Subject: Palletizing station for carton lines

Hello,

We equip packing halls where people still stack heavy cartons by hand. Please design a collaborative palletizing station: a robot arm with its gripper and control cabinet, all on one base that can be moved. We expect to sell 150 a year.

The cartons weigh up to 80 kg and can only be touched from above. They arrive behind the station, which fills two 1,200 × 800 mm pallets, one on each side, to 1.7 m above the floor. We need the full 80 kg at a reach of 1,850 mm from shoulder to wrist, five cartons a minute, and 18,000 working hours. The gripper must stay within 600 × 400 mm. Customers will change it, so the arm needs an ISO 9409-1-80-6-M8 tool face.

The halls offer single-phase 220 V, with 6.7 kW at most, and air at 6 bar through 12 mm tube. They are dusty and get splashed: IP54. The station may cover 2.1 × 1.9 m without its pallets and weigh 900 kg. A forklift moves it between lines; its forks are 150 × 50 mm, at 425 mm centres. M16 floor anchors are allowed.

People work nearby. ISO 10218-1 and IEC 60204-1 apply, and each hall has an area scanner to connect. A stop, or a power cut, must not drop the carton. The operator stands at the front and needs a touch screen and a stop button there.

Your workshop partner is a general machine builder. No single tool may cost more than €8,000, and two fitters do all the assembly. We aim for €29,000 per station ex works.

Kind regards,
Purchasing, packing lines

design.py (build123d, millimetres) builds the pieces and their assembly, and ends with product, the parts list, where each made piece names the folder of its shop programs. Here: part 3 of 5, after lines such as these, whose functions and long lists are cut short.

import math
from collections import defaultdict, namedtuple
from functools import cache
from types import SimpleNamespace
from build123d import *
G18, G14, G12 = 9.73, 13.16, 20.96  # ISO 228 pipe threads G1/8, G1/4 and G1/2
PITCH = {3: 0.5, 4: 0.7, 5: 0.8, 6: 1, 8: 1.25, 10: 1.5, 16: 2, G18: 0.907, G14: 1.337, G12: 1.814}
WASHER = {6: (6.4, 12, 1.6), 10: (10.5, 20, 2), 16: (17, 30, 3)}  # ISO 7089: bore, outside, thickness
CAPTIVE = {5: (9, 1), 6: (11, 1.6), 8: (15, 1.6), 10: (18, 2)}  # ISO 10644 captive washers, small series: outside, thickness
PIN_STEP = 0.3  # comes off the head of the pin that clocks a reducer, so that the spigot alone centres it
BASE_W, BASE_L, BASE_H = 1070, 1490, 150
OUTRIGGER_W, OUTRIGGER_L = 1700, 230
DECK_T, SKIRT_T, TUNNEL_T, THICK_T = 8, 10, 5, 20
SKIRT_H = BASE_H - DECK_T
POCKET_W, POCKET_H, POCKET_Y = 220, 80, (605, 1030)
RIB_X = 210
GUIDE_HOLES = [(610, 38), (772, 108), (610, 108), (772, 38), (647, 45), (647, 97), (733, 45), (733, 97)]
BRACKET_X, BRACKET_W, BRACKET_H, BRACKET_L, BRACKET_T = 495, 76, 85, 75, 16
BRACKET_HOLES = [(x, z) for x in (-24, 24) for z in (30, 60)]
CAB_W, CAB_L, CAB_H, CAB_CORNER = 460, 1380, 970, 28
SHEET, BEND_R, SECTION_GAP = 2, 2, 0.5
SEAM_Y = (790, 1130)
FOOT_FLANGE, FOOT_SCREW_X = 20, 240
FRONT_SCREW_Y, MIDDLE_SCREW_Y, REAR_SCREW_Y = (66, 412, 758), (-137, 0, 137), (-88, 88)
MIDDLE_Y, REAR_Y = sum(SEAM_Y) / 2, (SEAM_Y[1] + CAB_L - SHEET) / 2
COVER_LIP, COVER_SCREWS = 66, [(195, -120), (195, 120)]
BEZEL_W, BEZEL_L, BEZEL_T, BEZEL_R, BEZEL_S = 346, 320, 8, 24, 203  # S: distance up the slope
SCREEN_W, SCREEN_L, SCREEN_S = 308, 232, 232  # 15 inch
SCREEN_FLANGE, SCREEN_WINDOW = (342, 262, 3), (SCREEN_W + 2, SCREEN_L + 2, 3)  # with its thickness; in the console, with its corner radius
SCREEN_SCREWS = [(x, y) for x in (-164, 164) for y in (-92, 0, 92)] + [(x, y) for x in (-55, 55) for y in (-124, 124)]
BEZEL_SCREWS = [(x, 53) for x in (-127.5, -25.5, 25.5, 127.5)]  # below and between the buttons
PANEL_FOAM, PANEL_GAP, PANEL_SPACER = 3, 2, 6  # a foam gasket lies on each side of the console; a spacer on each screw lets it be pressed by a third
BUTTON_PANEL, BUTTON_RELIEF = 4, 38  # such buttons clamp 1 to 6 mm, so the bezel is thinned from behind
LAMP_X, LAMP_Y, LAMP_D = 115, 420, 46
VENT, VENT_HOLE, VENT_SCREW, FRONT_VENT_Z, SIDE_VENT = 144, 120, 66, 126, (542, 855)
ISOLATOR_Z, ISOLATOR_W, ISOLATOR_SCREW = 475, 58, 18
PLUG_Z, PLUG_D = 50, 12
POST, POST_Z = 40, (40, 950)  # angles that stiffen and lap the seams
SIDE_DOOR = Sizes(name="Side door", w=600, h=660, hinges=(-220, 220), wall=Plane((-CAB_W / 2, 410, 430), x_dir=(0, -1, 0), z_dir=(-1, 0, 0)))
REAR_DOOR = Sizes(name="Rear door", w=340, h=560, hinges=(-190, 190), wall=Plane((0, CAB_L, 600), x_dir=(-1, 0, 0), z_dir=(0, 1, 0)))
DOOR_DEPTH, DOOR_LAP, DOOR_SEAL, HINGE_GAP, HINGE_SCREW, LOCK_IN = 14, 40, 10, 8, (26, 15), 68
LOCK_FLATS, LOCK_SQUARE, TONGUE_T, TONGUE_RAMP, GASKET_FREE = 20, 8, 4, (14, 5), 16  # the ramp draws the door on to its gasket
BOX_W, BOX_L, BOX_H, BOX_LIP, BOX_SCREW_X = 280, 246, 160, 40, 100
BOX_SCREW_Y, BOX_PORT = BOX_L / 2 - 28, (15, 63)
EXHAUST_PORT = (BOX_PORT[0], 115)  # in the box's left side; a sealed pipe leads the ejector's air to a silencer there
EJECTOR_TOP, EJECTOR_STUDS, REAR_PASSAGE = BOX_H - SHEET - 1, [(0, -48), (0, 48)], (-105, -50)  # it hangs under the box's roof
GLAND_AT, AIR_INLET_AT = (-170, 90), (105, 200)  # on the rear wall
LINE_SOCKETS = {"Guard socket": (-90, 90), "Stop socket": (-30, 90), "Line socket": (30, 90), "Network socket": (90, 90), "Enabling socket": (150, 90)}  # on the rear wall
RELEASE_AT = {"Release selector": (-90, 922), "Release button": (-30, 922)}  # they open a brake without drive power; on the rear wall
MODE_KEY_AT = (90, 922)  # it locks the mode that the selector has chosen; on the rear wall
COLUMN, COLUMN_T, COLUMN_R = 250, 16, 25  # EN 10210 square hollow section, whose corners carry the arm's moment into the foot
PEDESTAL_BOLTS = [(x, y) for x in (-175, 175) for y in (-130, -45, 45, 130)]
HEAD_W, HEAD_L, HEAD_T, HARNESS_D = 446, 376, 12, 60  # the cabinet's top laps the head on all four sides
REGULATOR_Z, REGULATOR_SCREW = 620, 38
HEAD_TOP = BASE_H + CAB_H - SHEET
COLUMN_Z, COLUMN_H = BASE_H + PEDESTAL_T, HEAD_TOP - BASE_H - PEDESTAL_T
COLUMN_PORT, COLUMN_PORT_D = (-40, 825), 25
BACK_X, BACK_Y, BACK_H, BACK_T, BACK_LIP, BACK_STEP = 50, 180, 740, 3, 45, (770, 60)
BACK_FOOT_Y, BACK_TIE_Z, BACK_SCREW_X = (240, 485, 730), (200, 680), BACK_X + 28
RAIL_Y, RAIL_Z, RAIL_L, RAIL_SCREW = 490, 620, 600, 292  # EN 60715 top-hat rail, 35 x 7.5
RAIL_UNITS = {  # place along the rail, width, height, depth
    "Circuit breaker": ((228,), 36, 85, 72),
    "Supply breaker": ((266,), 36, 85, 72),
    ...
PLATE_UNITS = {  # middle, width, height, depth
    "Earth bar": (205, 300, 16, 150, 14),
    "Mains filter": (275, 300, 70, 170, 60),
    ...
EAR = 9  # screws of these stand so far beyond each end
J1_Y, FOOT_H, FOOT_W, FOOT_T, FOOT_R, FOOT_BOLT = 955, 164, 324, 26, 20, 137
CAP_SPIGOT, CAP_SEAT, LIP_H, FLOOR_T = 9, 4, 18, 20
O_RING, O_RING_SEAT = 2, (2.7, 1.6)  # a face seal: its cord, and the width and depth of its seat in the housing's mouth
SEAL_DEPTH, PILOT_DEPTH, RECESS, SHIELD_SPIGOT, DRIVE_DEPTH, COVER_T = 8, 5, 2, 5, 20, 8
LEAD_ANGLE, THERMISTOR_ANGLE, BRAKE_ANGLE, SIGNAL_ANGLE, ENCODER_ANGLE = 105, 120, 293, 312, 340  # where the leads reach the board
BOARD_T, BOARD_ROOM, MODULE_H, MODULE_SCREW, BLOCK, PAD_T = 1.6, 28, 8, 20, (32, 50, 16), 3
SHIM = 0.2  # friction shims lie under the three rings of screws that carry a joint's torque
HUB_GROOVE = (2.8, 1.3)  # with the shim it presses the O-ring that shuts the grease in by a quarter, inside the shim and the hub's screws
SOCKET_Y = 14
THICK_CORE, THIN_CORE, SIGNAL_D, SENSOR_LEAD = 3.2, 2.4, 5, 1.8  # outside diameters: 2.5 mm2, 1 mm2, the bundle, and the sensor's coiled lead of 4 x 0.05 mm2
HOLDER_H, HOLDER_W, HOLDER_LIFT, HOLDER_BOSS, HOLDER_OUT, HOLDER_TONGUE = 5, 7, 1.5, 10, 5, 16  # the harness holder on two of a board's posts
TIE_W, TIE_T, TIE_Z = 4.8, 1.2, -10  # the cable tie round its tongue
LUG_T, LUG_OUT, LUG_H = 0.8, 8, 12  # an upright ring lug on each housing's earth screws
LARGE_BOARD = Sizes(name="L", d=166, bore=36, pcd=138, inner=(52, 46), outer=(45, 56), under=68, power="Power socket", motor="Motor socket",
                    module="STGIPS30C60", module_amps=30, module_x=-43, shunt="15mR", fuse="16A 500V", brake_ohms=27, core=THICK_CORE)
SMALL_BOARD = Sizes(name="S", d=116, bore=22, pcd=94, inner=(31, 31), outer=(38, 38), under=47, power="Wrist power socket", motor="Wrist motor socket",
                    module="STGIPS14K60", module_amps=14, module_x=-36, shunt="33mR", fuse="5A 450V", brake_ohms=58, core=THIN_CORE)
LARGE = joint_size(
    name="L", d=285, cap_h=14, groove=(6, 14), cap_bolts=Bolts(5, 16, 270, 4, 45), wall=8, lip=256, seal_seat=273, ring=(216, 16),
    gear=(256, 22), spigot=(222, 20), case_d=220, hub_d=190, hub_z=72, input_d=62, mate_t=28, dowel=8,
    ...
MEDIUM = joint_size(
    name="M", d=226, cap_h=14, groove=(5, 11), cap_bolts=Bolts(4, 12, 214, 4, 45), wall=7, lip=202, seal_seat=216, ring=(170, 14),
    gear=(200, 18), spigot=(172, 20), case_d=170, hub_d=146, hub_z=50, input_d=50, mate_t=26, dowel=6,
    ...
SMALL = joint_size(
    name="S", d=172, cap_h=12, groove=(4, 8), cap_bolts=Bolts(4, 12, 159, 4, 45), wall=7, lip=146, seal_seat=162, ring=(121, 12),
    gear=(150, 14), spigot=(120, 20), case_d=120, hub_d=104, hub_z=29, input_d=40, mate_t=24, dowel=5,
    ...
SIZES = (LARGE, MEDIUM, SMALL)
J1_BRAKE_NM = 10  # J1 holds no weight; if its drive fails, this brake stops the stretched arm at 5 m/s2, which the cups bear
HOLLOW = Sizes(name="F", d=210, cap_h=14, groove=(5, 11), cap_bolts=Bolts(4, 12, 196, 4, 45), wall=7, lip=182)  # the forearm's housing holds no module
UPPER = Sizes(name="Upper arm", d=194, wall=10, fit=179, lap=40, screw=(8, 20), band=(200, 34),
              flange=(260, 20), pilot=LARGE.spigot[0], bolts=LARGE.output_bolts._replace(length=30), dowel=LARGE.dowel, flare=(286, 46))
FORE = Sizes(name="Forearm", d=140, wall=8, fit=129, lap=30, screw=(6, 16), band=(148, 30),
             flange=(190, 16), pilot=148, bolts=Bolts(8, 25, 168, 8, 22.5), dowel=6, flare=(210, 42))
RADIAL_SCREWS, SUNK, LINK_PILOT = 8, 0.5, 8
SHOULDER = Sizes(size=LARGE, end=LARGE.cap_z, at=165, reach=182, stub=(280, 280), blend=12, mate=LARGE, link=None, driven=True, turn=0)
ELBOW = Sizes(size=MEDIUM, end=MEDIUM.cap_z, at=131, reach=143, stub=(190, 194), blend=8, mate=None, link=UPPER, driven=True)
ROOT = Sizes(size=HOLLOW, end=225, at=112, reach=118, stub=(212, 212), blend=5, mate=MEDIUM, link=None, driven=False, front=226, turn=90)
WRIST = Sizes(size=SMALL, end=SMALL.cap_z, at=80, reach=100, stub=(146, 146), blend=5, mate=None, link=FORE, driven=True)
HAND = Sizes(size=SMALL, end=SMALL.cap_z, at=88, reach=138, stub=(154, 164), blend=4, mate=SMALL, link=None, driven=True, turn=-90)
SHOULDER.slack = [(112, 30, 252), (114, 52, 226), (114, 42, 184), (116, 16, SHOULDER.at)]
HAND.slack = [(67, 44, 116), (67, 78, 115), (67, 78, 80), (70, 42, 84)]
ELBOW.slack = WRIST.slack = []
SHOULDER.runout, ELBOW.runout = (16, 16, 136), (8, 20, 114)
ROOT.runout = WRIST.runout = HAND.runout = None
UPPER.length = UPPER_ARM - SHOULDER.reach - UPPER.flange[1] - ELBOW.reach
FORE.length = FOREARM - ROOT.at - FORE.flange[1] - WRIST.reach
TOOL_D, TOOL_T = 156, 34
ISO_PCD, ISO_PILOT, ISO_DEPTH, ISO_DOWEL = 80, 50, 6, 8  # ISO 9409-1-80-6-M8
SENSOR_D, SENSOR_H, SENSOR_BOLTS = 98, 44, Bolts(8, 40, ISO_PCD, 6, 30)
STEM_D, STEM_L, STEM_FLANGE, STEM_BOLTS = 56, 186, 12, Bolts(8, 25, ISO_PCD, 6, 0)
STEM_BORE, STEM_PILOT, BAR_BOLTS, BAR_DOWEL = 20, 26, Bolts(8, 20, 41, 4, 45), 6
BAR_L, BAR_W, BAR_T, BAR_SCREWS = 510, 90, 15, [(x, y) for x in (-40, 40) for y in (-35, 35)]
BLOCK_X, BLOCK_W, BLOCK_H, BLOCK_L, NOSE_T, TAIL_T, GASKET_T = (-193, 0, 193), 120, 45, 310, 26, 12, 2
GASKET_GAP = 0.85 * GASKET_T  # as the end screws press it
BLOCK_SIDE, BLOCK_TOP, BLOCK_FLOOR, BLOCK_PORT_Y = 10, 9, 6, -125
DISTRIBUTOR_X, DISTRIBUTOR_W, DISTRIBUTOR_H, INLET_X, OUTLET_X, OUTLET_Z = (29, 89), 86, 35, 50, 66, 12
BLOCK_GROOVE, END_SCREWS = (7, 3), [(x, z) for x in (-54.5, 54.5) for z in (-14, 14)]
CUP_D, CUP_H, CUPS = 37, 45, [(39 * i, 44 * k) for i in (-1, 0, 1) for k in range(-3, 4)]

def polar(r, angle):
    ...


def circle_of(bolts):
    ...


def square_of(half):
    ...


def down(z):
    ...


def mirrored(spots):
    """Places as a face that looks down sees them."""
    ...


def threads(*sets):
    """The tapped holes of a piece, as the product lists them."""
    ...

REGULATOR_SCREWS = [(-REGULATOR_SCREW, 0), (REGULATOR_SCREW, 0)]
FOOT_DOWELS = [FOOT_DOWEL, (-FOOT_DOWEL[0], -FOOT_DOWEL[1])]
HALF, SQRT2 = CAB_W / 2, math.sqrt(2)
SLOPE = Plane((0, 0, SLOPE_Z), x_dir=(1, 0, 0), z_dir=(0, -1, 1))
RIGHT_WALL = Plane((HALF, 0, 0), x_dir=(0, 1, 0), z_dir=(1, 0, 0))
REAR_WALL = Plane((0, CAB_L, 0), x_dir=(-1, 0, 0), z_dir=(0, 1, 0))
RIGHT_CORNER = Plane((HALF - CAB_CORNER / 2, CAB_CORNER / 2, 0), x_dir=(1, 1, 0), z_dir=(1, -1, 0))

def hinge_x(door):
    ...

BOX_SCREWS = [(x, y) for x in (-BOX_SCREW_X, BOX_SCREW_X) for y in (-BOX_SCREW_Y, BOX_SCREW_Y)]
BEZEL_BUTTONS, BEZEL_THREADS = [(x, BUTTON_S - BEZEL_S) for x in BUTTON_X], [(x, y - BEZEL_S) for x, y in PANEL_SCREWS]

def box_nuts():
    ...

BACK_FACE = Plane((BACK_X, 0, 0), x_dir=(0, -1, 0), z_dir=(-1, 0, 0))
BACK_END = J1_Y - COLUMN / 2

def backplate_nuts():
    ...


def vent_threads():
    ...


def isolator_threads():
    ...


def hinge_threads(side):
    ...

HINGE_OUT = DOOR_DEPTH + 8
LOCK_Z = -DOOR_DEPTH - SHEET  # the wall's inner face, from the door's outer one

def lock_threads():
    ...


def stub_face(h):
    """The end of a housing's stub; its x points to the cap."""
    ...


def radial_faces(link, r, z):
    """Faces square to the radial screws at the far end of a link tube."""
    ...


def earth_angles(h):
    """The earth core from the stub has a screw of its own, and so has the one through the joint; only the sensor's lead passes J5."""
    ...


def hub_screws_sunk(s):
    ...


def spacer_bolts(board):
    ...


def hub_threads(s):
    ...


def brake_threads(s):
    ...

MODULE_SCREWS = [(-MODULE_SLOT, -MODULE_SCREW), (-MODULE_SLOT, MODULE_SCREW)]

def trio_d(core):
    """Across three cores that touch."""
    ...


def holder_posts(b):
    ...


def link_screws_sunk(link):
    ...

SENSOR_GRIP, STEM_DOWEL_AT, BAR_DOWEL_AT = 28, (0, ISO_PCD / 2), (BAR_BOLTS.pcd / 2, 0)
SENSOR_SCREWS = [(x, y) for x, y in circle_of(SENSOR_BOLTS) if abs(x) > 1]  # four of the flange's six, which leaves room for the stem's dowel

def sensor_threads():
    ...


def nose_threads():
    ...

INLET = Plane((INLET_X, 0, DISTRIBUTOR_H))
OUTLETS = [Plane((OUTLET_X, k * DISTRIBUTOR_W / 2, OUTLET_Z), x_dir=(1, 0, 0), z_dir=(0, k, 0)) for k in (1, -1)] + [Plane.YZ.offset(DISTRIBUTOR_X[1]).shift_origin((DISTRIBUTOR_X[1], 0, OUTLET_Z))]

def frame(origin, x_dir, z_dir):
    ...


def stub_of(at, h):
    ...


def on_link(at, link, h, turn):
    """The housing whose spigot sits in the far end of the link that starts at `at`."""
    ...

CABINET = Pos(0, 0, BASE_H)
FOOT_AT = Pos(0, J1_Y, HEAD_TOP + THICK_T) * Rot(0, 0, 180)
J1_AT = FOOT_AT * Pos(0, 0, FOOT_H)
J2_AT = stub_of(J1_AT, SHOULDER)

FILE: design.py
UPPER_AT = stub_of(J2_AT, SHOULDER)
J3_AT = on_link(UPPER_AT, UPPER, ELBOW, 0)
ROOT_AT = J3_AT * Rot(0, 0, ROOT.turn) * stub_face(ROOT).location.inverse()
FORE_AT = ROOT_AT * down(0).location

J4_AT = on_link(FORE_AT, FORE, WRIST, 180)
J5_AT = J4_AT * Rot(0, 0, HAND.turn) * stub_face(HAND).location.inverse()
SENSOR_AT = J5_AT * Pos(0, 0, -TOOL_T)
STEM_AT = SENSOR_AT * Pos(0, 0, -SENSOR_H)
BAR_AT = STEM_AT * Pos(0, 0, -STEM_L)
BLOCKS_AT = [BAR_AT * Pos(x, (NOSE_T - TAIL_T) / 2, -BAR_T - BLOCK_H / 2) for x in BLOCK_X]
TOOL_POINT = (BAR_AT * Pos(0, 0, -BAR_T - BLOCK_H - CUP_H)).position
PANEL_AT = CABINET * SLOPE.location
BEZEL_AT, SCREEN_AT = PANEL_AT * Pos(0, BEZEL_S, PANEL_GAP), PANEL_AT * Pos(0, SCREEN_S, -SHEET - PANEL_GAP)
REGULATOR_AT = CABINET * frame((0, J1_Y + COLUMN / 2, REGULATOR_Z), (-1, 0, 0), (0, 1, 0))
BOX_AT = CABINET * Pos(0, REAR_Y, CAB_H)
BACK_AT = CABINET * BACK_FACE.location
REAR_AT = CABINET * REAR_WALL.location
TURN_OVER = Rot(180, 0, 0)
UPPER_STRAPS = [UPPER_AT * Pos(0, 0, z) * Rot(0, 0, 83) for z in (152, 536)]
FORE_STRAPS = [FORE_AT * Pos(0, 0, 575) * Rot(0, 0, 145)]
STEM_STRAPS = [STEM_AT * Pos(0, 0, z) for z in (-68, -116)]

# ================================================================ every copy, its link, and the order of assembly
placed, bodies, joins, pieces = defaultdict(list), defaultdict(list, frame=[]), [], {}
earth_lugs = {}
# The screws of the arm and the gripper are class 10.9, with medium thread locker. Those that carry a joint bear on steel or on a hardened washer, and are
# tightened to 7 kN (M5), 10 (M6), 18 (M8), 30 (M10) and 75 (M16): 190 MPa at most on the aluminium. A bare head on aluminium gets two thirds of that.
SCREW_STANDARD = {"cap": "ISO4762", "button": "ISO7380", "countersunk": "ISO10642"}


def xyz(vector):
    return [round(v, 4) for v in vector]


def way(at, direction=(0, 0, 1)):
    return xyz((at * Pos(direction)).position - at.position)


def put(piece, body, *places):
    """Places copies of a piece on a body, and gives their names."""
    names = [f"{piece}-{len(placed[piece]) + k + 1}" for k in range(len(places))]
    placed[piece] += places
    bodies[body] += names
    return names


def join(how, names, others):
    joins.extend([a, b, how] for a in names for b in others)


def thread(male, d, pitch, z0, z1):
    return {"male": male, "d": d, "pitch": pitch, "from": [0, 0, z0], "to": [0, 0, z1]}


def hinge(name, parent, child, at, axis, **more):
    return {"name": name, "type": "hinge", "on": parent, "moves": child, "at": xyz(at.position), "axis": axis, **more}


class Work:
    """The steps that build the station, or a group that is built aside."""

    def __init__(self, name=None, body="frame"):
        self.name, self.body, self.steps = name, body, []

    def step(self, names, source=None, travel=None, **more):
        self.steps.append({"put": names, **({"from": list(source), "travel": travel} if source else {}), **more})
        return names

    def add(self, piece, at, travel=None, source=(0, 0, 1), body=None, **more):
        """One copy, or several like ones, coming along `source` of the first one's own axes."""
        places = at if isinstance(at, list) else [at]
        return self.step(put(piece, body or self.body, *places), travel and way(places[0], source), travel, **more)

    def take(self, group, source, travel):
        self.steps.append({"group": group.name, "steps": group.steps})
        self.step(["@" + group.name], source, travel)

    def screws(self, at, spots, d, length, kind="cap", body=None, deep=0, path=None):
        """Screws whose heads bear on the xy plane of `at`, perhaps `deep` inside a housing."""
        name = f"{kind.capitalize()} screw M{d}x{length}"
        pieces[name] = {"bought": f"{SCREW_STANDARD[kind]} M{d}x{length}", "finish": "zinc steel" if kind == "button" or d >= 10 else "blackened steel"}
        places = [at * Pos(*p) for p in spots]
        return self.add(name, places, body=body, path=path) if path else self.add(name, places, length + deep + 2, body=body)

    def bolts(self, at, z, bolts, body=None, deep=0):
        return self.screws(at * Pos(0, 0, z), circle_of(bolts), bolts.d, bolts.length, body=body, deep=deep)

    def washer_bolts(self, at, z, bolts, body=None, deep=0):
        d, length = bolts.d, bolts.length
        name = f"Washer screw M{d}x{length}"
        pieces[name] = {"bought": f"socket head screw M{d} x {length}, class 10.9, with captive hardened washer, ISO 10644", "material": "alloy steel 42CrMo4",
                        "finish": "blackened steel", "threads": [thread(True, d, PITCH[d], 0, CAPTIVE[d][1] - length)]}
        return self.add(name, [at * Pos(*p, z) for p in circle_of(bolts)], length + deep + 2, body=body)

    def screws_on_washers(self, at, spots, d, length, body=None):
        pieces[f"Washer M{d}"] = {"bought": f"ISO7089 M{d}"}
        self.add(f"Washer M{d}", [at * Pos(*p) for p in spots], 10, body=body)
        self.screws(at * Pos(0, 0, WASHER[d][2]), spots, d, length, body=body)

    def dowels(self, at, spots, d, into, body=None):
        pieces[f"Dowel {d}"] = {"bought": f"ISO2338 {d}x{2 * d}"}
        join("press", self.add(f"Dowel {d}", [at * Pos(*p, -d) for p in spots], 2 * d, body=body), into)

    def stepped_pin(self, at, spot, d, into, body=None):
        """Pressed in until its step is flush. It lines up the screw holes; a friction shim carries the torque, and the joint's zero is set at its notches."""
        pieces[f"Stepped pin {d}"] = {"bought": f"stepped locating pin, hardened and ground, shank {d} p6 x {d}, head {d - PIN_STEP:g} x {d}",
                                      "material": "bearing steel 100Cr6", "finish": "steel"}
        join("press", self.add(f"Stepped pin {d}", at * Pos(*spot, -d), 2 * d, body=body), into)

    def clinch_nuts(self, at, holes, d, into):
        pieces[f"Clinch nut M{d}"] = {"bought": f"CLINCH M{d}"}
        join("press", self.add(f"Clinch nut M{d}", [at * holes.face.location * Pos(*p) for p in holes.spots], 5), into)

    def earth_point(self, name, at, onto):
        """A stud, welded on and masked when the piece is coated; the lug's wire leaves along y."""
        join("weld", self.add("Earth stud", at, 5), onto)
        for piece, z in (("Earth lug", 1), ("Toothed washer", 2), ("Nut M6", 2.7)):
            self.add(piece, at * Pos(0, 0, z), 12)
        earth_lugs[name] = at * Pos(0, 18, 3.5)

    def panel_device(self, piece, at, wall, d=22, body=None):
        names = self.add(piece, at, 60, body=body)
        self.add(f"Lock nut M{d}", at * Pos(0, 0, -wall) * TURN_OVER, 50, body=body)
        return names


def build_base(station):
    base = Work("base")
    across, along = (lambda y: frame((0, y, 0), (1, 0, 0), (0, -1, 0))), (lambda x, y: frame((x, y, 0), (0, 1, 0), (1, 0, 0)))
    below, rear = (0, -1, 0), BASE_L + OUTRIGGER_L
    deck = base.add("Deck", Pos(0, 0, SKIRT_H))
    top = base.add("Outrigger top", Pos(0, BASE_L, SKIRT_H), 20, (0, 1, 0))
    doubler = base.add("Doubler", Pos(0, J1_Y, SKIRT_H - THICK_T), 30, (0, 0, -1))
    ribs = base.add("Base rib", [along(RIB_X, SKIRT_T), along(-RIB_X - DECK_T, SKIRT_T)], 160, below)
    front = base.add("Front skirt", across(SKIRT_T), 160, below)
    cross = base.add("Cross skirt", across(BASE_L + SKIRT_T), 160, below)
    sides = base.add("Side skirt", [along(BASE_W / 2 - SKIRT_T, SKIRT_T), along(-BASE_W / 2, SKIRT_T)], 160, below)
    back = base.add("Rear skirt", frame((0, rear - SKIRT_T, 0), (-1, 0, 0), (0, 1, 0)), 160, below)
    ends = base.add("End skirt", [along(x, BASE_L + SKIRT_T) for x in (OUTRIGGER_W / 2 - SKIRT_T, -OUTRIGGER_W / 2)], 160, below)
    tunnels = base.add("Fork tunnel", [Pos(0, y, 0) for y in POCKET_Y], 100, (0, 0, -1))
    for names, others in ((top + doubler + ribs + front + sides, deck), (cross + back + ends, top), (ribs + sides, front + cross + tunnels), (ends, cross + back)):
        join("weld", names, others)  # MAG fillet welds
    station.take(base, (0, 0, 1), 10)
    for face in (Location(), Pos(0, rear, 0) * Rot(0, 0, 180)):
        brackets = [face * Pos(x, 0, 0) for x in (-BRACKET_X, BRACKET_X)]
        station.add("Floor bracket", brackets, 20, (0, -1, 0))
        for at in brackets:
            station.screws_on_washers(at * Plane.XZ.offset(BRACKET_T).location, BRACKET_HOLES, 10, 30)
    station.screws(across(BASE_L), GUIDE_HOLES[:2], 8, 12, "button")


def build_pedestal(station):
    pedestal, below = Work("pedestal"), (0, 0, -1)
    pad = pedestal.add("Arm pad", Pos(0, J1_Y, HEAD_TOP))
    column = pedestal.add("Column", Pos(0, J1_Y, COLUMN_Z), 20, below)
    head = pedestal.add("Pedestal head", Pos(0, MIDDLE_Y, HEAD_TOP - HEAD_T), COLUMN_H + 10, below)
    foot = pedestal.add("Pedestal foot", Pos(0, J1_Y, BASE_H), 20, below)
    join("weld", pad + foot, column)  # MAG fillet welds all round, 6 mm throat under the pad and 12 mm on the foot
    join("weld", head, pad)  # inside the head's window, so that no bead stands where the covers meet the pad
    pedestal.earth_point("pedestal", frame((-70, BACK_END, BASE_H + 200), (-1, 0, 0), (0, -1, 0)), column)
    station.take(pedestal, (0, 0, 1), 20)
    station.screws(Pos(0, J1_Y, COLUMN_Z), PEDESTAL_BOLTS, 16, 55)
    join("press", station.add("Column grip", Pos(0, J1_Y, COLUMN_Z) * Plane.XZ.offset(COLUMN / 2).location * Pos(*COLUMN_PORT) * Rot(0, 0, -90), 15), column)
    station.dowels(Pos(0, J1_Y, HEAD_TOP + THICK_T), FOOT_DOWELS, 8, pad)
    station.add("Filter regulator", REGULATOR_AT, 20)
    station.screws(REGULATOR_AT * Pos(0, 0, 3), REGULATOR_SCREWS, 5, 10)


def build_electrics(station):
    panel = Work("backplate")
    panel.clinch_nuts(CABINET, backplate_nuts(), 5, panel.add("Backplate", CABINET))
    station.take(panel, (0, -1, 0), 30)
    station.screws(CABINET * Pos(0, 0, BACK_T), [(BACK_SCREW_X, y) for y in BACK_FOOT_Y], 6, 12)
    station.screws(CABINET * Plane.XZ.offset(BACK_T - BACK_END).location, [(BACK_SCREW_X, z) for z in BACK_TIE_Z], 6, 12)
    rail = station.add("DIN rail", BACK_AT * Pos(-RAIL_Y, RAIL_Z), 10)
    station.screws(BACK_AT * Pos(-RAIL_Y, RAIL_Z, 1), [(-RAIL_SCREW, 0), (RAIL_SCREW, 0)], 5, 8, "button")
    for name, (places, *_) in RAIL_UNITS.items():
        join("snap", station.add(name, [BACK_AT * Pos(-y, RAIL_Z) for y in places], 20), rail)
    for name, (y, z, _, h, _) in PLATE_UNITS.items():
        station.add(name, BACK_AT * Pos(-y, z), 20)
        station.screws(BACK_AT * Pos(-y, z, 2), [(0, -h / 2 - EAR), (0, h / 2 + EAR)], 5, 8, "button")


door_joints = []


def wall_earth(section, door, wall):
    section.earth_point(section.name, CABINET * door.wall.location * Pos(-door.w / 2 - 30, 0) * down(-SHEET).location, wall)


def build_door(section, door, wall, open_end):
    name, face = door.name.lower(), CABINET * door.wall.location
    at, latch, leaf = face * Pos(0, 0, DOOR_DEPTH), f"{name} lock", Work(name, name)
    sheet = leaf.add(door.name, at)
    leaf.earth_point(name, at * Pos(LOCK_IN - door.w / 2, 0) * down(-SHEET).location, sheet)
    join("glue", sheet, leaf.add(f"{door.name} gasket", at, 20, (0, 0, -1)))
    lock = at * Pos(door.w / 2 - LOCK_IN, 0)
    leaf.step(put("Lock barrel", name, lock) + put("Lock insert", latch, lock), way(lock), 40)
    leaf.add("Lock nut M22", lock * Pos(0, 0, -SHEET) * TURN_OVER, 30)
    tongue = leaf.add("Lock tongue", lock, 10, (0, 0, -1), latch)
    leaf.screws_on_washers(lock * down(LOCK_Z - TONGUE_T).location, [(0, 0)], 6, 12, latch)
    hinges = [face * Pos(hinge_x(door), z) for z in door.hinges]
    for pin in hinges:
        leaf.step(put("Hinge door leaf", name, pin) + put("Hinge wall leaf", "frame", pin), way(pin), 20)
        leaf.screws(pin * down(DOOR_DEPTH - SHEET).location, hinge_threads(1)[0].spots, 5, 8, "button")
    section.steps.append({"group": name, "steps": leaf.steps})
    section.step([f"@{name}"], path=[way(face, (-25, 0, 0)), way(face, (0, 0, 40))])
    for pin in hinges:
        section.screws(pin * down(-SHEET).location, hinge_threads(-1)[0].spots, 5, 8, "button", path=[way(face, (0, 0, -120)), open_end])
    door_joints.append(hinge(name, "frame", name, face * Pos(hinge_x(door), 0, HINGE_OUT), [0, 0, -1], range=[0, 180], after={latch: 90}, holds_by="hand"))
    door_joints.append(hinge(latch, name, latch, lock, way(face, (0, 0, -1)), range=[0, 90], holds_by=tongue + wall))  # the gasket presses the tongue on the wall


def seam_posts(section, y, walls, turn):
    """An angle inside the right and the left wall, half of it standing out under the middle cover."""
    for wall, side in zip(walls, (1, -1)):
        at = CABINET * Pos(side * (HALF - SHEET), y, sum(POST_Z) / 2) * Rot(turn, 90 - 90 * side, 0)
        join("weld", section.add("Seam post", at, 50, (0, 1, 0)), [wall])  # spot welds


# The laps of the cabinet's sheets and its foot are closed with a bead of sealant, which is left out
def build_front(station):
    front = Work("front section")
    panel = front.add("Front panel", CABINET)
    walls = front.add("Right wall", CABINET, 30, (0, 1, 0)) + front.add("Left wall", CABINET, 30, (0, 1, 0))
    console = front.add("Console", CABINET, 30)
    join("weld", walls, panel + console)  # TIG seams, ground flush
    join("weld", panel, console)
    seam_posts(front, SEAM_Y[0], walls, 0)
    wall_earth(front, SIDE_DOOR, walls[1:])
    for name, at, spots, side in (("Bezel gasket", BEZEL_AT * Pos(0, 0, -PANEL_GAP), BEZEL_THREADS, 1), ("Screen gasket", SCREEN_AT, SCREEN_SCREWS, -1)):
        join("glue", front.add(name, at, 10, (0, 0, side)), console)  # self-adhesive; its holes keep the spacers until the screws are in
        front.add("Panel spacer", [at * Pos(*p) for p in spots], 10, (0, 0, side))
    front.add("Bezel", BEZEL_AT, 10)
    front.add("Touch screen", SCREEN_AT, 20, (0, 0, -1))
    front.screws(SCREEN_AT * down(-SCREEN_FLANGE[2]).location, SCREEN_SCREWS, 3, 14)
    front.screws(PANEL_AT * down(-SHEET).location, mirrored(BEZEL_SCREWS), 3, 8)
    buttons = [BEZEL_AT * Pos(*p, BEZEL_T) for p in BEZEL_BUTTONS]  # each has its own IP65 seal under its collar
    front.add("Stop legend ring", buttons[0], 10)
    front.panel_device("Stop button", buttons[0] * Pos(0, 0, 1), BUTTON_PANEL + 1)
    for name, at in zip(("Start button", "Metal button", "Metal button", "Mode selector", "USB socket"), buttons[1:]):
        front.panel_device(name, at, BUTTON_PANEL)
    for at in (CABINET * Pos(x, LAMP_Y, CAB_H) for x in (-LAMP_X, LAMP_X)):
        front.step(put("Lamp base", "frame", at) + put("Lamp dome", "frame", at), way(at), 30)
        front.add("Lock nut M22", at * down(-SHEET).location, 30)
    for at in (CABINET * Plane.XZ.location * Pos(0, FRONT_VENT_Z), CABINET * RIGHT_WALL.location * Pos(*SIDE_VENT)):
        front.add("Filter fan", at, 60)
        front.screws(at * down(-SHEET).location, square_of(VENT_SCREW), 4, 8)
    isolator = CABINET * Plane.XZ.location * Pos(0, ISOLATOR_Z)
    front.step(put("Isolator plate", "frame", isolator) + put("Isolator knob", "frame", isolator), way(isolator), 20)
    front.add("Isolator switch", isolator * Pos(0, 0, -SHEET), 20, (0, 0, -1))
    front.screws(isolator * down(-SHEET - 3).location, square_of(ISOLATOR_SCREW), 4, 10)
    join("press", front.add("Hole plug", CABINET * RIGHT_CORNER.location * Pos(0, PLUG_Z), 10), panel)
    build_door(front, SIDE_DOOR, walls[1:], [0, 200, 0])
    station.take(front, (0, -1, 0), BACK_END)
    station.screws(CABINET * Pos(0, 0, SHEET), [(x, y) for x in (-FOOT_SCREW_X, FOOT_SCREW_X) for y in FRONT_SCREW_Y], 6, 12, "button")


def build_rear(station):
    box = Work("valve box")
    hood = box.add("Box hood", BOX_AT)
    for k, at in enumerate((BOX_AT, BOX_AT * Rot(0, 0, 180))):
        end = Work(f"box end {k + 1}")
        sheet = end.add("Box end", at)
        end.clinch_nuts(at, box_nuts(), 4, sheet)
        box.take(end, (0, 0, -1), BOX_H + 10)
        join("weld", sheet, hood)  # TIG seams
    box.panel_device("Hose elbow", BOX_AT * Plane.YZ.offset(BOX_W / 2).location * Pos(*BOX_PORT), SHEET, 32)
    box.panel_device("Exhaust silencer", BOX_AT * Plane.YZ.offset(-BOX_W / 2).location * Pos(*EXHAUST_PORT) * TURN_OVER, SHEET, 32)
    # The ejector gets its links to elbow and silencer, its air tube and its cable here, while the box lies open on the bench
    ejector = BOX_AT * Pos(0, BOX_PORT[0], EJECTOR_TOP)
    join("weld", box.add("Weld stud", [ejector * Pos(*p, 1) * TURN_OVER for p in EJECTOR_STUDS], 15), hood)
    box.add("Vacuum ejector", ejector, BOX_H + 10, (0, 0, -1))
    box.add("Nut M6", [ejector * Pos(*p, -3) * TURN_OVER for p in EJECTOR_STUDS], 15)
    rear = Work("rear section")
    sides = [CABINET * Pos(0, REAR_Y) * Rot(0, 0, a) for a in (0, 180)]
    back = rear.add("Back panel", CABINET)
    walls = rear.add("Rear wall", sides, 30, (0, -1, 0))
    join("weld", walls, back)  # TIG seams
    seam_posts(rear, SEAM_Y[1], walls, 180)
    wall_earth(rear, REAR_DOOR, back)
    join("press", rear.add("Grommet", BOX_AT * Pos(*REAR_PASSAGE), 15), back)
    rear.take(box, (0, 0, 1), 40)
    rear.screws(BOX_AT * down(-SHEET).location, BOX_SCREWS, 4, 8)
    rear.panel_device("Air inlet", REAR_AT * Pos(-AIR_INLET_AT[0], AIR_INLET_AT[1]), SHEET)
    rear.panel_device("Mains gland", REAR_AT * Pos(-GLAND_AT[0], GLAND_AT[1]), SHEET, 25)
    for name, (x, z) in (LINE_SOCKETS | RELEASE_AT | {"Mode key": MODE_KEY_AT}).items():
        rear.panel_device(name, REAR_AT * Pos(-x, z), SHEET)
    build_door(rear, REAR_DOOR, back, [-60, -200, 0])
    station.take(rear, (0, 1, 0), 80)
    for at in sides:
        station.screws(at * Pos(0, 0, SHEET), [(FOOT_SCREW_X, y) for y in REAR_SCREW_Y], 6, 12, "button")


def build_middle(station):
    for name, turn in (("right cover", 0), ("left cover", 180)):
        at, cover = CABINET * Pos(0, MIDDLE_Y) * Rot(0, 0, turn), Work(name)
        cover.earth_point(name, at * frame((HALF - SHEET, 0, 300), (0, 1, 0), (-1, 0, 0)), cover.add("Middle cover", at))
        station.take(cover, way(at, (1, 0, 0)), 80)
        station.screws(at * Pos(0, 0, SHEET), [(FOOT_SCREW_X, y) for y in MIDDLE_SCREW_Y], 6, 12, "button")
        station.screws(at * Pos(0, 0, CAB_H), COVER_SCREWS, 5, 12, "button")


def socket_places(b):
    """The sockets of a drive board: toward the hollow shaft, toward the stub, and underneath for motor, brake and encoder."""
    top, under = Pos(0, 0, BOARD_T), lambda angle: [Rot(0, 0, angle) * Pos(b.under, 0) * TURN_OVER]
    inner = lambda angle, r: top * Rot(0, 0, angle) * Pos(r, 0) * Rot(0, 0, 180)
    return {b.power: [inner(90, b.inner[0]), top * Pos(b.outer[0], SOCKET_Y)], "Signal socket": [inner(SIGNAL_ANGLE, b.inner[1]), top * Pos(b.outer[1], -SOCKET_Y)],
            b.motor: under(LEAD_ANGLE), "Thermistor socket": under(THERMISTOR_ANGLE), "Brake socket": under(BRAKE_ANGLE), "Encoder socket": under(ENCODER_ANGLE)}


couples, boards = [], {}


def build_module(joint, s, at, output_at, case, output, sign):
    """A joint module, built upright on its reducer. case and output name the two links; sign is +1 if the joint moves the output, and -1 if it moves the case."""
    n, rotor, axis = s.name, f"{joint} rotor", way(at)
    module = Work(f"{joint} module", case)
    module.at = at
    ring, drive = put(f"Reducer output {n}", output, output_at), put(f"Reducer input {n}", rotor, at)
    module.step(ring + drive + put(f"Reducer hub {n}", case, at))
    couples.append({"follows": rotor, "drive": joint, "ratio": sign * s.ratio, "between": drive + ring, "unit": True})

    module.add(f"Hub shim {n}", at, 10)
    flange = Work(f"{joint} motor flange", case)
    plate = flange.add(f"Motor flange {n}", at)
    join("press", plate, flange.add(f"Shaft seal {n}", at, 15, (0, 0, -1)))
    flange.add(f"Hub O-ring {n}", at * Pos(0, 0, s.hub_z + (HUB_GROOVE[1] - SHIM) / 2), 10, (0, 0, -1))  # grease keeps it in its groove
    flange.dowels(at * Pos(0, 0, s.flange_top), [polar(*s.dowel_at)], s.dowel, plate)
    module.take(flange, axis, 10)
    module.washer_bolts(at, s.flange_z - hub_screws_sunk(s), s.hub_bolts)

    spindle = Work(f"{joint} rotor", rotor)
    shaft = spindle.add(f"Rotor shaft {n}", at)
    join("press", spindle.add(f"Tube seal {n}", at, 10, (0, 0, -1)), shaft)
    join("glue", spindle.add(f"Motor rotor {n}", at, s.brake_top + 10 - s.rotor_z), shaft)
    for z, side in ((s.flange_z - s.bearing[3], -1), (s.shield_z - SHIELD_SPIGOT, 1)):
        inner = put(f"Bearing inner ring {n}", rotor, at * Pos(0, 0, z))
        spindle.step(inner + put(f"Bearing outer ring {n}", case, at * Pos(0, 0, z)), way(at, (0, 0, side)), 70)
        join("press", inner, shaft)
    module.take(spindle, axis, 50)

    stator = Work(f"{joint} stator", case)
    join("glue", stator.add(f"Motor sleeve {n}", at), stator.add(f"Motor stator {n}", at, s.sleeve_l))
    module.take(stator, axis, s.brake_top + 10 - s.flange_z)
    module.bolts(at, s.flange_z + s.sleeve_foot[1], s.sleeve_bolts)
    module.add(f"Wave spring {n}", at, 55)
    module.add(f"End shield {n}", at, 65)
    module.bolts(at, s.shield_top, s.shield_bolts)
    brake = joint if joint == "J1" else n
    module.step(put(f"Brake {brake}", case, at) + put(f"Brake disc {brake}", rotor, at), axis, 45)
    module.bolts(at, s.brake_top, s.brake_bolts)
    # The two code discs are set with a retaining compound that lets go again, so that the brake can be changed
    join("glue", module.add(f"Motor code disc {n}", at, 12, body=rotor), shaft)
    tube = module.add(f"Cable tube {n}", at, s.tube_top + 25, body=output)
    join("glue", tube, ring)
    seat = at * Pos(0, 0, s.shaft_top - s.tube_bearing[3])
    inner = put(f"Tube bearing inner ring {n}", output, seat)
    module.step(inner + put(f"Tube bearing outer ring {n}", rotor, seat), axis, 20)  # it centres the tube while the glue cures
    join("press", inner, tube)
    join("glue", module.add(f"Output code disc {n}", at, 12, body=output), tube)
    join("press", module.add(f"Edge bush {n}", at, 8, body=output), tube)
    module.add(f"Encoder reader {n}", at, 25)
    module.bolts(at, s.disc_top + 3, s.reader_bolts)
    posts = circle_of(spacer_bolts(s.board))
    module.add(f"Spacer {n}", [at * Pos(*p, s.shield_top) for p in posts], 10)

    board, on = Work(f"{joint} drive", case), at * Pos(0, 0, s.board_z)
    card = board.add(f"Drive board {s.board.name}", on)
    join("solder", board.add(f"Power module {s.board.name}", on * Pos(s.board.module_x, 0, BOARD_T), 10), card)
    for name, places in socket_places(s.board).items():
        join("solder", board.add(name, [on * p for p in places], 10), card)
    block = board.add("Heat block", on * Pos(s.board.module_x, 0, BOARD_T + MODULE_H), 10)  # on thermal compound
    board.screws(on * Pos(s.board.module_x, 0) * TURN_OVER, MODULE_SCREWS, 3, 16)
    join("glue", board.add("Thermal pad", on * Pos(s.board.module_x, 0, BOARD_T + MODULE_H + BLOCK[2]), 5), block)
    module.take(board, axis, 20)
    module.screws(on * Pos(0, 0, BOARD_T), [p for p in posts if p not in holder_posts(s.board)], 4, 8)
    boards[joint] = card
    return module


def sealed_housing(name, joint, h, at, body):
    group = Work(f"{joint} housing", body)
    group.casting = group.add(name, at)
    join("press", group.add(f"Joint seal {h.size.name}", at, 15, (0, 0, -1)), group.casting)
    return group


def fix_module(work, h, at, body):
    """Screws the module to its housing from the open end."""
    seat = h.size.ring_z + h.size.ring[1]
    work.washer_bolts(at, seat, h.size.ring_bolts, body, h.end - seat)


def lug_place(h, angle):
    """On the bare back of the housing's ring, between two of the module's screws."""
    s = h.size
    return Rot(0, 0, angle) * Pos(s.ring_bolts.pcd / 2, 0, s.ring_z + s.ring[1]) * Rot(0, 0, 8)


def fix_harness(work, joint, h, at, body):
    """From the open end: the earth lugs, the grip in the board's bore, and the holder with its tie."""
    s, b = h.size, h.size.board
    top, deep = at * Pos(0, 0, s.board_z + BOARD_T), h.end - s.ring_z
    for angle in earth_angles(h):
        work.add("Housing lug", at * lug_place(h, angle), deep, body=body)
        work.screws(at * lug_place(h, angle) * Pos(0, 0, LUG_T), [(0, 0)], 4, 10, body=body, deep=deep)
    join("press", work.add(f"Cable grip {joint if h is HAND else s.name}", top, 40, body=body), boards[joint])
    holder = work.add(f"Harness holder {b.name}", top, 50, body=body)
    work.screws(top * Pos(0, 0, HOLDER_H), holder_posts(b), 4, 12, body=body, deep=20)
    join("tie", work.add(f"Cable tie {b.name}", top * Pos(b.d / 2 + HOLDER_OUT, 0, TIE_Z), body=body, in_place="tied"), holder)


def close_housing(work, h, at, body):
    s, top = h.size, at * Pos(0, 0, h.end)
    work.add(f"Cap O-ring {s.name}", top * Pos(0, 0, -O_RING_SEAT[1] / 2), 10, body=body)
    work.add(f"Cap {s.name}", top, 20, body=body)
    work.screws(top * Pos(0, 0, CAP_SEAT), circle_of(s.cap_bolts), s.cap_bolts.d, s.cap_bolts.length, body=body, path=[way(top, (0, 0, 60)), way(top, (-s.d - 100, 0, 0))])


def bolt_module(work, module, s, at, onto, body):
    work.stepped_pin(at, (s.output_bolts.pcd / 2, 0), s.dowel, onto, body)
    work.add(f"Output shim {s.name}", at, 12, body=body)
    work.take(module, way(at), 30)
    work.bolts(at, s.gear[1], s.output_bolts, body)
    work.add(f"Ring shim {s.name}", module.at, s.cap_z - s.flange_z, body=module.body)


def build_link(work, link, at, onto, housing, body):
    """A link tube with its flange and flare, and the housing at its far end."""
    tube, t, (d, length) = Work(link.name.lower() + " tube", body), link.flange[1], link.screw
    flange = tube.add(f"{link.name} flange", at)
    skin = tube.add(f"{link.name} tube", at * Pos(0, 0, t), 30)
    join("weld", skin, flange)  # TIG butt weld all round, which fills the V groove and is dressed flush; the flange's face, pilot and dowel hole and the tube's radial holes are cut afterwards
    work.dowels(at, [(link.bolts.pcd / 2, 0)], link.dowel, onto, body)
    work.take(tube, way(at), 20)
    work.washer_bolts(at, t - link_screws_sunk(link), link.bolts, body)
    join("press", work.add(f"{link.name} flare", at, link.length + 40, body=body), skin)
    work.take(housing, way(at), link.lap + 10)
    join("glue", housing.casting, skin)  # epoxy fills the spigot's play; the radial screws carry the load
    for face in radial_faces(link, link.d / 2 - SUNK, t + link.length - link.lap / 2):
        work.screws(at * face.location, [(0, 0)], d, length, "countersunk", body)
    join("glue", work.add(f"{link.name} band", at, body=body, in_place="wound"), skin)
    return skin

def build_arm(station):
    """A large module is lifted by eye bolts in its motor flange's M10 threads. The caps go on last, when every lead is plugged in."""
    foot = station.add("Foot", FOOT_AT, 20)
    station.screws_on_washers(FOOT_AT * Pos(0, 0, FOOT_T), square_of(FOOT_BOLT), 16, 50)
    onto, output = foot, "frame"
    for joint, at, case in (("J1", J1_AT, "shoulder"), ("J2", J2_AT, "upper arm")):
        bolt_module(station, build_module(joint, LARGE, at, at, case, output, -1), LARGE, at, onto, output)
        housing = sealed_housing("Shoulder housing", joint, SHOULDER, at, case)
        station.take(housing, way(at), SHOULDER.end + 20)
        fix_module(station, SHOULDER, at, case)
        onto, output = housing.casting, case
    upper = build_link(station, UPPER, UPPER_AT, onto, sealed_housing("Elbow housing", "J3", ELBOW, J3_AT, "upper arm"), "upper arm")

    root, face = Work("elbow", "forearm"), stub_of(ROOT_AT, ROOT)
    casting = root.add("Forearm housing", ROOT_AT)
    bolt_module(root, build_module("J3", MEDIUM, J3_AT, face, "upper arm", "forearm", 1), MEDIUM, face, casting, "forearm")
    station.take(root, way(J3_AT, (0, 0, -1)), ELBOW.end + 20)
    fix_module(station, ELBOW, J3_AT, "upper arm")
    fore = build_link(station, FORE, FORE_AT, casting, sealed_housing("Wrist housing", "J4", WRIST, J4_AT, "forearm"), "forearm")

    hand, face = sealed_housing("Hand housing", "J5", HAND, J5_AT, "wrist"), stub_of(J5_AT, HAND)
    bolt_module(hand, build_module("J4", SMALL, J4_AT, face, "forearm", "wrist", 1), SMALL, face, hand.casting, "wrist")
    station.take(hand, way(J4_AT, (0, 0, -1)), WRIST.end + 20)
    fix_module(station, WRIST, J4_AT, "forearm")

    tool = Work("tool flange", "tool")
    flange = tool.add("Tool flange", J5_AT)
    bolt_module(tool, build_module("J5", SMALL, J5_AT, J5_AT, "wrist", "tool", 1), SMALL, J5_AT, flange, "tool")
    station.take(tool, way(J5_AT, (0, 0, -1)), HAND.end + 20)
    fix_module(station, HAND, J5_AT, "wrist")
    for joint, h, at, body in (("J1", SHOULDER, J1_AT, "shoulder"), ("J2", SHOULDER, J2_AT, "upper arm"), ("J3", ELBOW, J3_AT, "upper arm"), (None, ROOT, ROOT_AT, "forearm"),
                               ("J4", WRIST, J4_AT, "forearm"), ("J5", HAND, J5_AT, "wrist")):
        if joint:
            fix_harness(station, joint, h, at, body)
        close_housing(station, h, at, body)
    station.dowels(SENSOR_AT * TURN_OVER, [(ISO_PCD / 2, 0)], ISO_DOWEL, flange, "tool")
    for name, places, body, tube in (("Upper arm strap", UPPER_STRAPS, "upper arm", upper), ("Forearm strap", FORE_STRAPS, "forearm", fore)):
        join("tie", station.add(name, places, body=body, in_place="tied"), tube)


def build_gripper(station):
    station.body, below = "tool", (0, 0, -1)
    sensor = station.add("Force sensor", SENSOR_AT, 20, below)
    station.screws(SENSOR_AT * down(-SENSOR_GRIP).location, SENSOR_SCREWS, SENSOR_BOLTS.d, SENSOR_BOLTS.length)
    station.dowels(STEM_AT * TURN_OVER, mirrored([STEM_DOWEL_AT]), ISO_DOWEL, sensor)
    stem = station.add("Stem", STEM_AT, 20, below)
    station.bolts(STEM_AT * TURN_OVER, STEM_FLANGE, STEM_BOLTS)
    station.dowels(BAR_AT * TURN_OVER, [BAR_DOWEL_AT], BAR_DOWEL, stem)
    station.add("Crossbar", BAR_AT, 20, below)
    station.bolts(BAR_AT * TURN_OVER, BAR_T - 8.5, BAR_BOLTS)
    distributor = Work("distributor", "tool")
    distributor.add("Distributor", BAR_AT)
    distributor.add("Hose coupling", BAR_AT * INLET.location, 15)
    for face in OUTLETS:
        distributor.add("Push-in fitting", BAR_AT * face.location, 12)
    station.take(distributor, way(BAR_AT, (1, 0, 0)), 30)
    for k, (x0, at) in enumerate(zip(BLOCK_X, BLOCKS_AT)):
        block = Work(f"suction block {k + 1}", "tool")
        block.add("Suction block", at)
        for name, side in (("Block nose", -1), ("Block tail", 1)):
            end = at * frame((0, side * BLOCK_L / 2, 0), (1, 0, 0), (0, side, 0))
            block.add("Block gasket", end * Pos(0, 0, (GASKET_GAP - GASKET_T) / 2), 5)
            block.add(name, end * Pos(0, 0, GASKET_GAP), 5)
            block.screws(end * Pos(0, 0, GASKET_GAP + TAIL_T), END_SCREWS, 4, 25)
            for holes in nose_threads() if side < 0 else ():
                block.screws(end * Pos(0, 0, GASKET_GAP) * holes.face.location, holes.spots, 3, 6, "button")
        block.add("Suction cup", [at * Pos(*p, -BLOCK_H / 2) for p in CUPS], 10, below)
        block.add("Push-in elbow", at * Pos(0, BLOCK_PORT_Y, BLOCK_H / 2) * Rot(0, 0, 0 if x0 else -90), 12)
        station.take(block, below, 50)
        station.screws(BAR_AT * Pos(x0, 0), [p for p in BAR_SCREWS if x0 or p[0] < 0], 6, 25)
    station.screws(BAR_AT * Pos(0, 0, DISTRIBUTOR_H), [p for p in BAR_SCREWS if p[0] > 0], 6, 60)
    join("tie", station.add("Stem strap", STEM_STRAPS, in_place="tied"), stem)


station = Work()
for build in (build_base, build_pedestal, build_electrics, build_front, build_rear, build_middle, build_arm, build_gripper):
    build(station)


# ================================================================ what each piece is
WHITE, BLACK, ALUMINIUM = "#e9eaec paint", "#17181a paint", "aluminium 6061-T6"


def made(material, finish, *names, **more):
    for name in names:
        pieces[name] = {"folder": name.lower().replace(" ", "_"), "material": material, "finish": finish, **more}


def bought(name, what, finish, grams=None, holes=(), **more):
    pieces[name] = {"bought": what, "finish": finish, **({"grams": grams} if grams else {}), **({"threads": threads(*holes)} if holes else {}), **more}


made("mild steel S235", BLACK, "Deck", "Outrigger top", "Front skirt", "Cross skirt", "Rear skirt", "End skirt", "Side skirt", "Base rib", "Fork tunnel", "Doubler", "Floor bracket")
made("mild steel S235", WHITE, "Pedestal foot", "Column", "Pedestal head", "Arm pad")
made("steel DC01", WHITE, "Front panel", "Right wall", "Left wall", "Console", "Middle cover", "Rear wall", "Back panel", "Seam post", "Side door", "Rear door")
made("steel DC01", BLACK, "Box hood", "Box end")
made("galvanised steel DX51D", "zinc steel", "Backplate")
made("aluminium A356", WHITE, "Foot", "Shoulder housing", "Elbow housing", "Forearm housing", "Wrist housing", "Hand housing")  # heat-treated to T6 before milling
made(ALUMINIUM, "#26272b paint", "Upper arm flange", "Upper arm tube", "Forearm flange", "Forearm tube")
made("rubber EPDM", "#1c1c1e rubber", "Upper arm flare", "Forearm flare")
made(ALUMINIUM, "aluminium", "Tool flange", "Stem", "Crossbar", "Distributor", "Block tail", "Heat block")
made("aluminium 6063-T6", "aluminium", "Suction block")
made(ALUMINIUM, "#1b1b1d paint", "Bezel", "Block nose")
made("rubber NBR", "black rubber", "Block gasket")
made("PA12", "black plastic", "Harness holder L", "Harness holder S")
made("FR4", "green", "Drive board L", "Drive board S")

for s in SIZES:
    n, g, (number, bore, outer, width) = s.name, s.grams, s.bearing
    made(ALUMINIUM, "aluminium", f"Motor flange {n}", f"Motor sleeve {n}", f"End shield {n}")
    made("alloy steel 42CrMo4", "steel", f"Rotor shaft {n}", f"Cable tube {n}")
    motor = f"frameless servo motor {s.stator[0]} x {s.stator[2]}, 220 V, {s.motor[0]} kW, {s.motor[1]} N m, {s.motor[2]} A, with winding thermistor"
    reducer = "hollow cycloidal reducer {} mm, {}:1, {} N m for 6000 h, {} at start and stop, {} in an emergency, sealed output bearings for {} N m".format(s.gear[0], s.ratio, *s.reducer)
    brake = f"spring-applied brake 24 V, {s.brake_nm} N m"
    bought(f"Reducer output {n}", reducer, "steel", g["ring"])
    bought(f"Reducer hub {n}", reducer, "steel", g["hub"], hub_threads(s))
    bought(f"Reducer input {n}", reducer, "steel", g["input"])
    bought(f"Motor stator {n}", motor, "copper", g["stator"])
    bought(f"Motor rotor {n}", motor, "steel", g["rotor"])
    bought(f"Brake {n}", brake, "blackened steel", g["brake"], brake_threads(s))
    bought(f"Brake disc {n}", brake, "steel", g["disc"])
    for place in ("Output", "Hub", "Ring"):
        bought(f"{place} shim {n}", f"diamond-coated friction shim {SHIM} mm, friction 0.5, cut to the {place.lower()} face of the {s.gear[0]} mm joint", "steel", material="steel C45")
    for ring in ("inner", "outer"):
        bought(f"Bearing {ring} ring {n}", f"ball bearing {number}-2RS, {bore} x {outer} x {width}", "steel", g["bearing"])
        bought(f"Tube bearing {ring} ring {n}", "ball bearing {}-ZZ, {} x {} x {}".format(*s.tube_bearing), "steel", g["tube_bearing"])
    bought(f"Tube seal {n}", f"rotary shaft seal {s.tube_d} x {s.tube_bearing[2]} x {s.tube_seal}", "black rubber", material="rubber FKM")
    bought(f"Cable grip {n}", f"split strain-relief grommet for a {s.board.bore} mm hole, for bundles of {trio_d(s.core)} and {SIGNAL_D} mm", "black rubber", material="silicone")
    bought(f"Edge bush {n}", f"push-on edge bush for a {s.tube_d} mm tube", "white plastic", material="PA6")
    bought(f"Wave spring {n}", f"wave spring for a {outer} mm bearing, 4 mm free, pressed to 2", "steel", 6, material="spring steel")
    bought(f"Shaft seal {n}", f"rotary shaft seal {bore} x {s.shaft_seal[0]} x {s.shaft_seal[1]}", "black rubber", material="rubber FKM")
    pieces[f"Hub O-ring {n}"] = {"bought": f"ORING {s.hub_ring}x{O_RING}", "material": "rubber FKM"}
    bought(f"Joint seal {n}", f"rotary lip seal {s.gear[0]} x {s.seal_seat} x 7", "black rubber", material="rubber NBR")
    bought(f"Motor code disc {n}", f"absolute encoder disc {s.disc_d} mm, 19 bit", "steel", 25)
    bought(f"Output code disc {n}", f"absolute encoder disc {s.disc_d - 12} mm, 20 bit", "steel", 15)
    bought(f"Encoder reader {n}", f"dual-track safety encoder reading head {s.disc_d} mm, PL d, two channels with checked and numbered frames on RS-485, 5 V", "green plastic", 25)
    bought(f"Spacer {n}", f"hex spacer M4 x {s.spacer}, male-female", "brass", threads=[thread(True, 4, 0.7, 0, -6), thread(False, 4, 0.7, s.spacer, s.spacer - 9)])
bought("Brake J1", f"spring-applied brake 24 V, {J1_BRAKE_NM} N m", "blackened steel", LARGE.grams["brake"], brake_threads(LARGE))
bought("Brake disc J1", pieces["Brake J1"]["bought"], "steel", LARGE.grams["disc"])
for s in (*SIZES, HOLLOW):
    made(ALUMINIUM, WHITE, f"Cap {s.name}")
    pieces[f"Cap O-ring {s.name}"] = {"bought": f"ORING {s.lip}x{O_RING}", "material": "rubber NBR"}
for b in (LARGE_BOARD, SMALL_BOARD):
    bought(f"Power module {b.name}", f"three-phase IGBT module {b.module}, 600 V {b.module_amps} A", "black plastic", 13)
    bought(f"Cable tie {b.name}", f"cable tie {TIE_W} x 120, heat-stabilised", "black plastic", material="PA6")
bought("Cable grip J5", f"split strain-relief grommet for a {SMALL_BOARD.bore} mm hole, for a lead of {SENSOR_LEAD} mm", "black rubber", material="silicone")
bought("Column grip", f"split strain-relief grommet for a {COLUMN_PORT_D} mm hole, for bundles of {trio_d(THICK_CORE)} and {SIGNAL_D} mm", "black rubber", material="silicone")
bought("Housing lug", "earth ring lug M4, serrated, upright barrel, tinned, 1 to 2.5 mm2", "zinc steel", 2, material="brass C260")
bought("Thermal pad", f"thermal gap pad {BLOCK[0]} x {BLOCK[1]} x {PAD_T}, 8 W/mK, self-adhesive", "grey rubber", material="silicone")
bought("Power socket", "Molex Mega-Fit angled header 76825-0004 and latching plug, 4 poles, 600 V 23 A", "black plastic", 16)
bought("Motor socket", "Molex Mega-Fit upright header 76829-0104 and latching plug, 4 poles, 600 V 23 A", "black plastic", 12)
for name in ("Wrist power socket", "Wrist motor socket"):
    bought(name, "Molex Micro-Fit upright header 43650-0315 and latching plug, 3 poles, 600 V 8.5 A", "black plastic", 4)
bought("Signal socket", "JST PHD header and plug, 14 poles, 3 A", "white plastic", 3)
bought("Thermistor socket", "JST XH header and plug, 2 poles", "white plastic", 1)
bought("Brake socket", "JST PH header and plug, 2 poles", "white plastic", 1)
bought("Encoder socket", "JST PH header and plug, 4 poles", "white plastic", 1)
for link in (UPPER, FORE):
    bought(f"{link.name} band", f"self-adhesive sealing band {link.band[1]} x {(link.band[0] - link.d) // 2}", "black rubber", material="rubber EPDM")
    bought(f"{link.name} strap", f"hook-and-loop hose strap 25 mm, for a {link.d} mm tube", "black fabric", material="fabric")
bought("Stem strap", "hook-and-loop hose strap 12 mm", "black fabric", material="fabric")
bought("Force sensor", "six-axis force sensor 2000 N, 200 N m, bears three times that, 24 V, ISO 9409-1-80-6-M8", "aluminium", 1100, sensor_threads())
bought("Suction cup", "bellows suction cup 37 mm, silicone, G1/8 nipple with check valve", "#1652c8 rubber", 16, threads=[thread(True, G18, PITCH[G18], 0, 6)])
bought("Push-in elbow", "push-in elbow G1/4, for 12 mm tube", "white plastic", 30, threads=[thread(True, G14, PITCH[G14], 0, -8)])
bought("Push-in fitting", "straight push-in fitting G1/4, for 12 mm tube", "white plastic", 18, threads=[thread(True, G14, PITCH[G14], 0, -8)])
bought("Hose coupling", "airtight hose coupling G1/2 with union nut, for 36 mm hose", "aluminium", 55, threads=[thread(True, G12, PITCH[G12], 0, -10)])
bought("Vacuum ejector", "multi-stage ejector with normally open 24 V supply valve, blow-off valve, non-return valve, vacuum switch and exhaust port for 22 mm tube", "black plastic", 1100)
bought("Filter regulator", "air filter regulator 10 bar, with gauge, bracket and push-in ports for 12 mm tube", "grey plastic", 450)
bought("Filter fan", "filter fan 24 V 5 W, louvred grille 144 x 144", "#dededa plastic", 420, vent_threads())
bought("Touch screen", "open-frame touch monitor 15 inch with sealed front, 24 V 20 W", "#0c0e1a plastic", 2600)
for name in ("Bezel gasket", "Screen gasket"):
    bought(name, f"self-adhesive {name.lower()}, die-cut from closed-cell EPDM foam {PANEL_FOAM} mm, 30 kPa", "black foam", material="foam")
bought("Panel spacer", f"round spacer 3.2 x {PANEL_SPACER} x {PANEL_GAP}", "stainless steel", material="stainless steel 304")
bought("Stop legend ring", "emergency stop legend ring 50 mm", "yellow plastic", 3)
bought("Hole plug", "blanking plug 12 mm", "black rubber", material="rubber EPDM")
bought("Grommet", "membrane grommet 25 mm", "black rubber", material="rubber EPDM")  # its membrane, which closes round the cables, is left out
for name, what, finish, grams, d, behind in (
        ("Stop button", "emergency stop button 22 mm, 2 NC", "#c0281e plastic", 60, 22, 22), ("Start button", "lit push button 22 mm, green, 24 V", "#9be0b0 plastic", 35, 22, 22),
        ("Metal button", "push button 22 mm, stainless", "stainless steel", 35, 22, 22), ("Mode selector", "selector switch 22 mm, 2 positions, 2 NO and 2 NC", "black plastic", 40, 22, 22),
        ("USB socket", "double USB panel socket 22 mm", "black plastic", 25, 22, 22), ("Lamp base", "dome signal lamp 24 V 2 W", "black plastic", 45, 22, 22),
        ("Lock barrel", "quarter-turn door lock for an 8 mm square key", "chrome", 50, 22, -LOCK_Z), ("Mains gland", "cable gland M25 with strain relief", "black plastic", 25, 25, 10),
        ("Hose elbow", "airtight bulkhead elbow M32 for 36 mm hose", "black plastic", 60, 32, 14),
        ("Exhaust silencer", "exhaust silencer with airtight bulkhead thread M32, for 22 mm tube", "black plastic", 90, 32, 14), ("Air inlet", "bulkhead push-in fitting M22, for 12 mm tube", "brass", 55, 22, 22),
        ("Release selector", "selector switch 22 mm, 5 ways", "black plastic", 50, 22, 22), ("Release button", "key switch 22 mm, spring return, 2 NO, 24 V", "black plastic", 60, 22, 22),
        ("Guard socket", "panel socket 22 mm, M12, 8 poles, with cap", "black plastic", 30, 22, 22), ("Stop socket", "panel socket 22 mm, M12, 4 poles, with cap", "black plastic", 30, 22, 22),
        ("Enabling socket", "panel socket 22 mm, M12, 8 poles, with cap", "black plastic", 30, 22, 22),
        ("Mode key", "key switch 22 mm, 2 positions, key free in both, 2 NO, 24 V", "black plastic", 60, 22, 22),
        ("Line socket", "panel socket 22 mm, M12, 12 poles, with cap", "black plastic", 30, 22, 22), ("Network socket", "Ethernet panel socket 22 mm, with cap", "black plastic", 30, 22, 22)):
    bought(name, what, finish, grams, threads=[thread(True, d, 1.5, 0, -behind)])
for d in (22, 25, 32):
    bought(f"Lock nut M{d}", f"lock nut M{d} x 1.5", "black plastic", 5, threads=[thread(False, d, 1.5, 0, 5)])
bought("Lamp dome", pieces["Lamp base"]["bought"], "white plastic", 12)
bought("Lock insert", pieces["Lock barrel"]["bought"], "chrome", 18, lock_threads())
bought("Lock tongue", "ramped cam for a quarter-turn lock, 40 mm", "zinc steel", 28)
bought("Hinge wall leaf", "cabinet hinge 180 degrees", "black plastic", 90, hinge_threads(-1))
bought("Hinge door leaf", "cabinet hinge 180 degrees", "black plastic", 50, hinge_threads(1))
for door in (SIDE_DOOR, REAR_DOOR):
    bought(f"{door.name} gasket", f"self-adhesive frame of soft foam, 10 kPa, {DOOR_SEAL} x {GASKET_FREE}, for a door {door.w} x {door.h}", "black foam", material="foam")
bought("Isolator plate", "isolator handle, red on yellow, lockable", "#d8a820 plastic", 30, isolator_threads())
bought("Isolator knob", "isolator handle, red on yellow, lockable", "#a01c20 plastic", 25)
bought("Isolator switch", "main switch 2 poles with earth terminal, 250 V 40 A", "grey plastic", 180)
bought("DIN rail", "top-hat rail EN 60715, 35 x 7.5", "zinc steel", 180)
bought("Circuit breaker", "circuit breaker 2 poles, 250 V C32", "white plastic", 240)
bought("Supply breaker", "circuit breaker 2 poles, 250 V C6", "white plastic", 240)
bought("Contactor", "contactor 40 A, coil 24 V", "grey plastic", 520)
bought("Safety relay", "configurable safety relay 24 V, PL e, 12 inputs, 4 tested and delayable outputs 4 A", "yellow plastic", 320)
bought("Motion monitor", "safe motion monitor 24 V, PL d, 6 axes with tool speed and zones, safety encoders over CAN FD, 8 inputs, 2 tested outputs", "yellow plastic", 350)
bought("Discharge relay", "DC relay with blow-out magnet, NC contact 440 V DC 10 A and mirror contact, coil 24 V", "grey plastic", 180)
bought("Discharge resistor", "wire-wound resistor in an aluminium case, 330 ohm 100 W", "aluminium", 220)
bought("Power supply", "rail power supply 220 V to 24 V 20 A", "aluminium", 1300)
bought("Backup supply", "uninterruptible supply 24 V DC 10 A, with 3.4 Ah lead battery, charger and fuse", "aluminium", 3800)
bought("Motion controller", "robot motion controller 24 V, real-time bus, 16 inputs, 16 outputs", "dark grey plastic", 1200)
bought("Terminal strip", "fused distribution and signal terminals 24 V", "grey plastic", 150)
bought("Mains filter", "mains filter 250 V 36 A", "aluminium", 1100)
bought("Rectifier", "bridge rectifier unit with choke, soft start, 4700 uF, 15 kohm bleeder, charge lamp, brake chopper and 25 A output fuse, 220 V to 310 V DC, 3.5 kW, 7 kW for 3 s", "dark grey plastic", 7500)
bought("Braking resistor", "braking resistor 27 ohm 500 W with thermal switch", "aluminium", 900)
bought("Earth bar", "earth terminal bar, 10 ways", "brass", 180)
for name in ("Earth stud", "Weld stud"):
    bought(name, "flanged weld stud M6 x 10", "steel", 3, material="mild steel S235", threads=[thread(True, 6, 1, 1, 11)])
bought("Earth lug", "ring cable lug M6, 4 mm2", "brass", 3)
bought("Toothed washer", "toothed lock washer DIN 6797 A 6.4", "zinc steel", material="spring steel")
pieces["Nut M6"] = {"bought": "ISO4032 M6"}
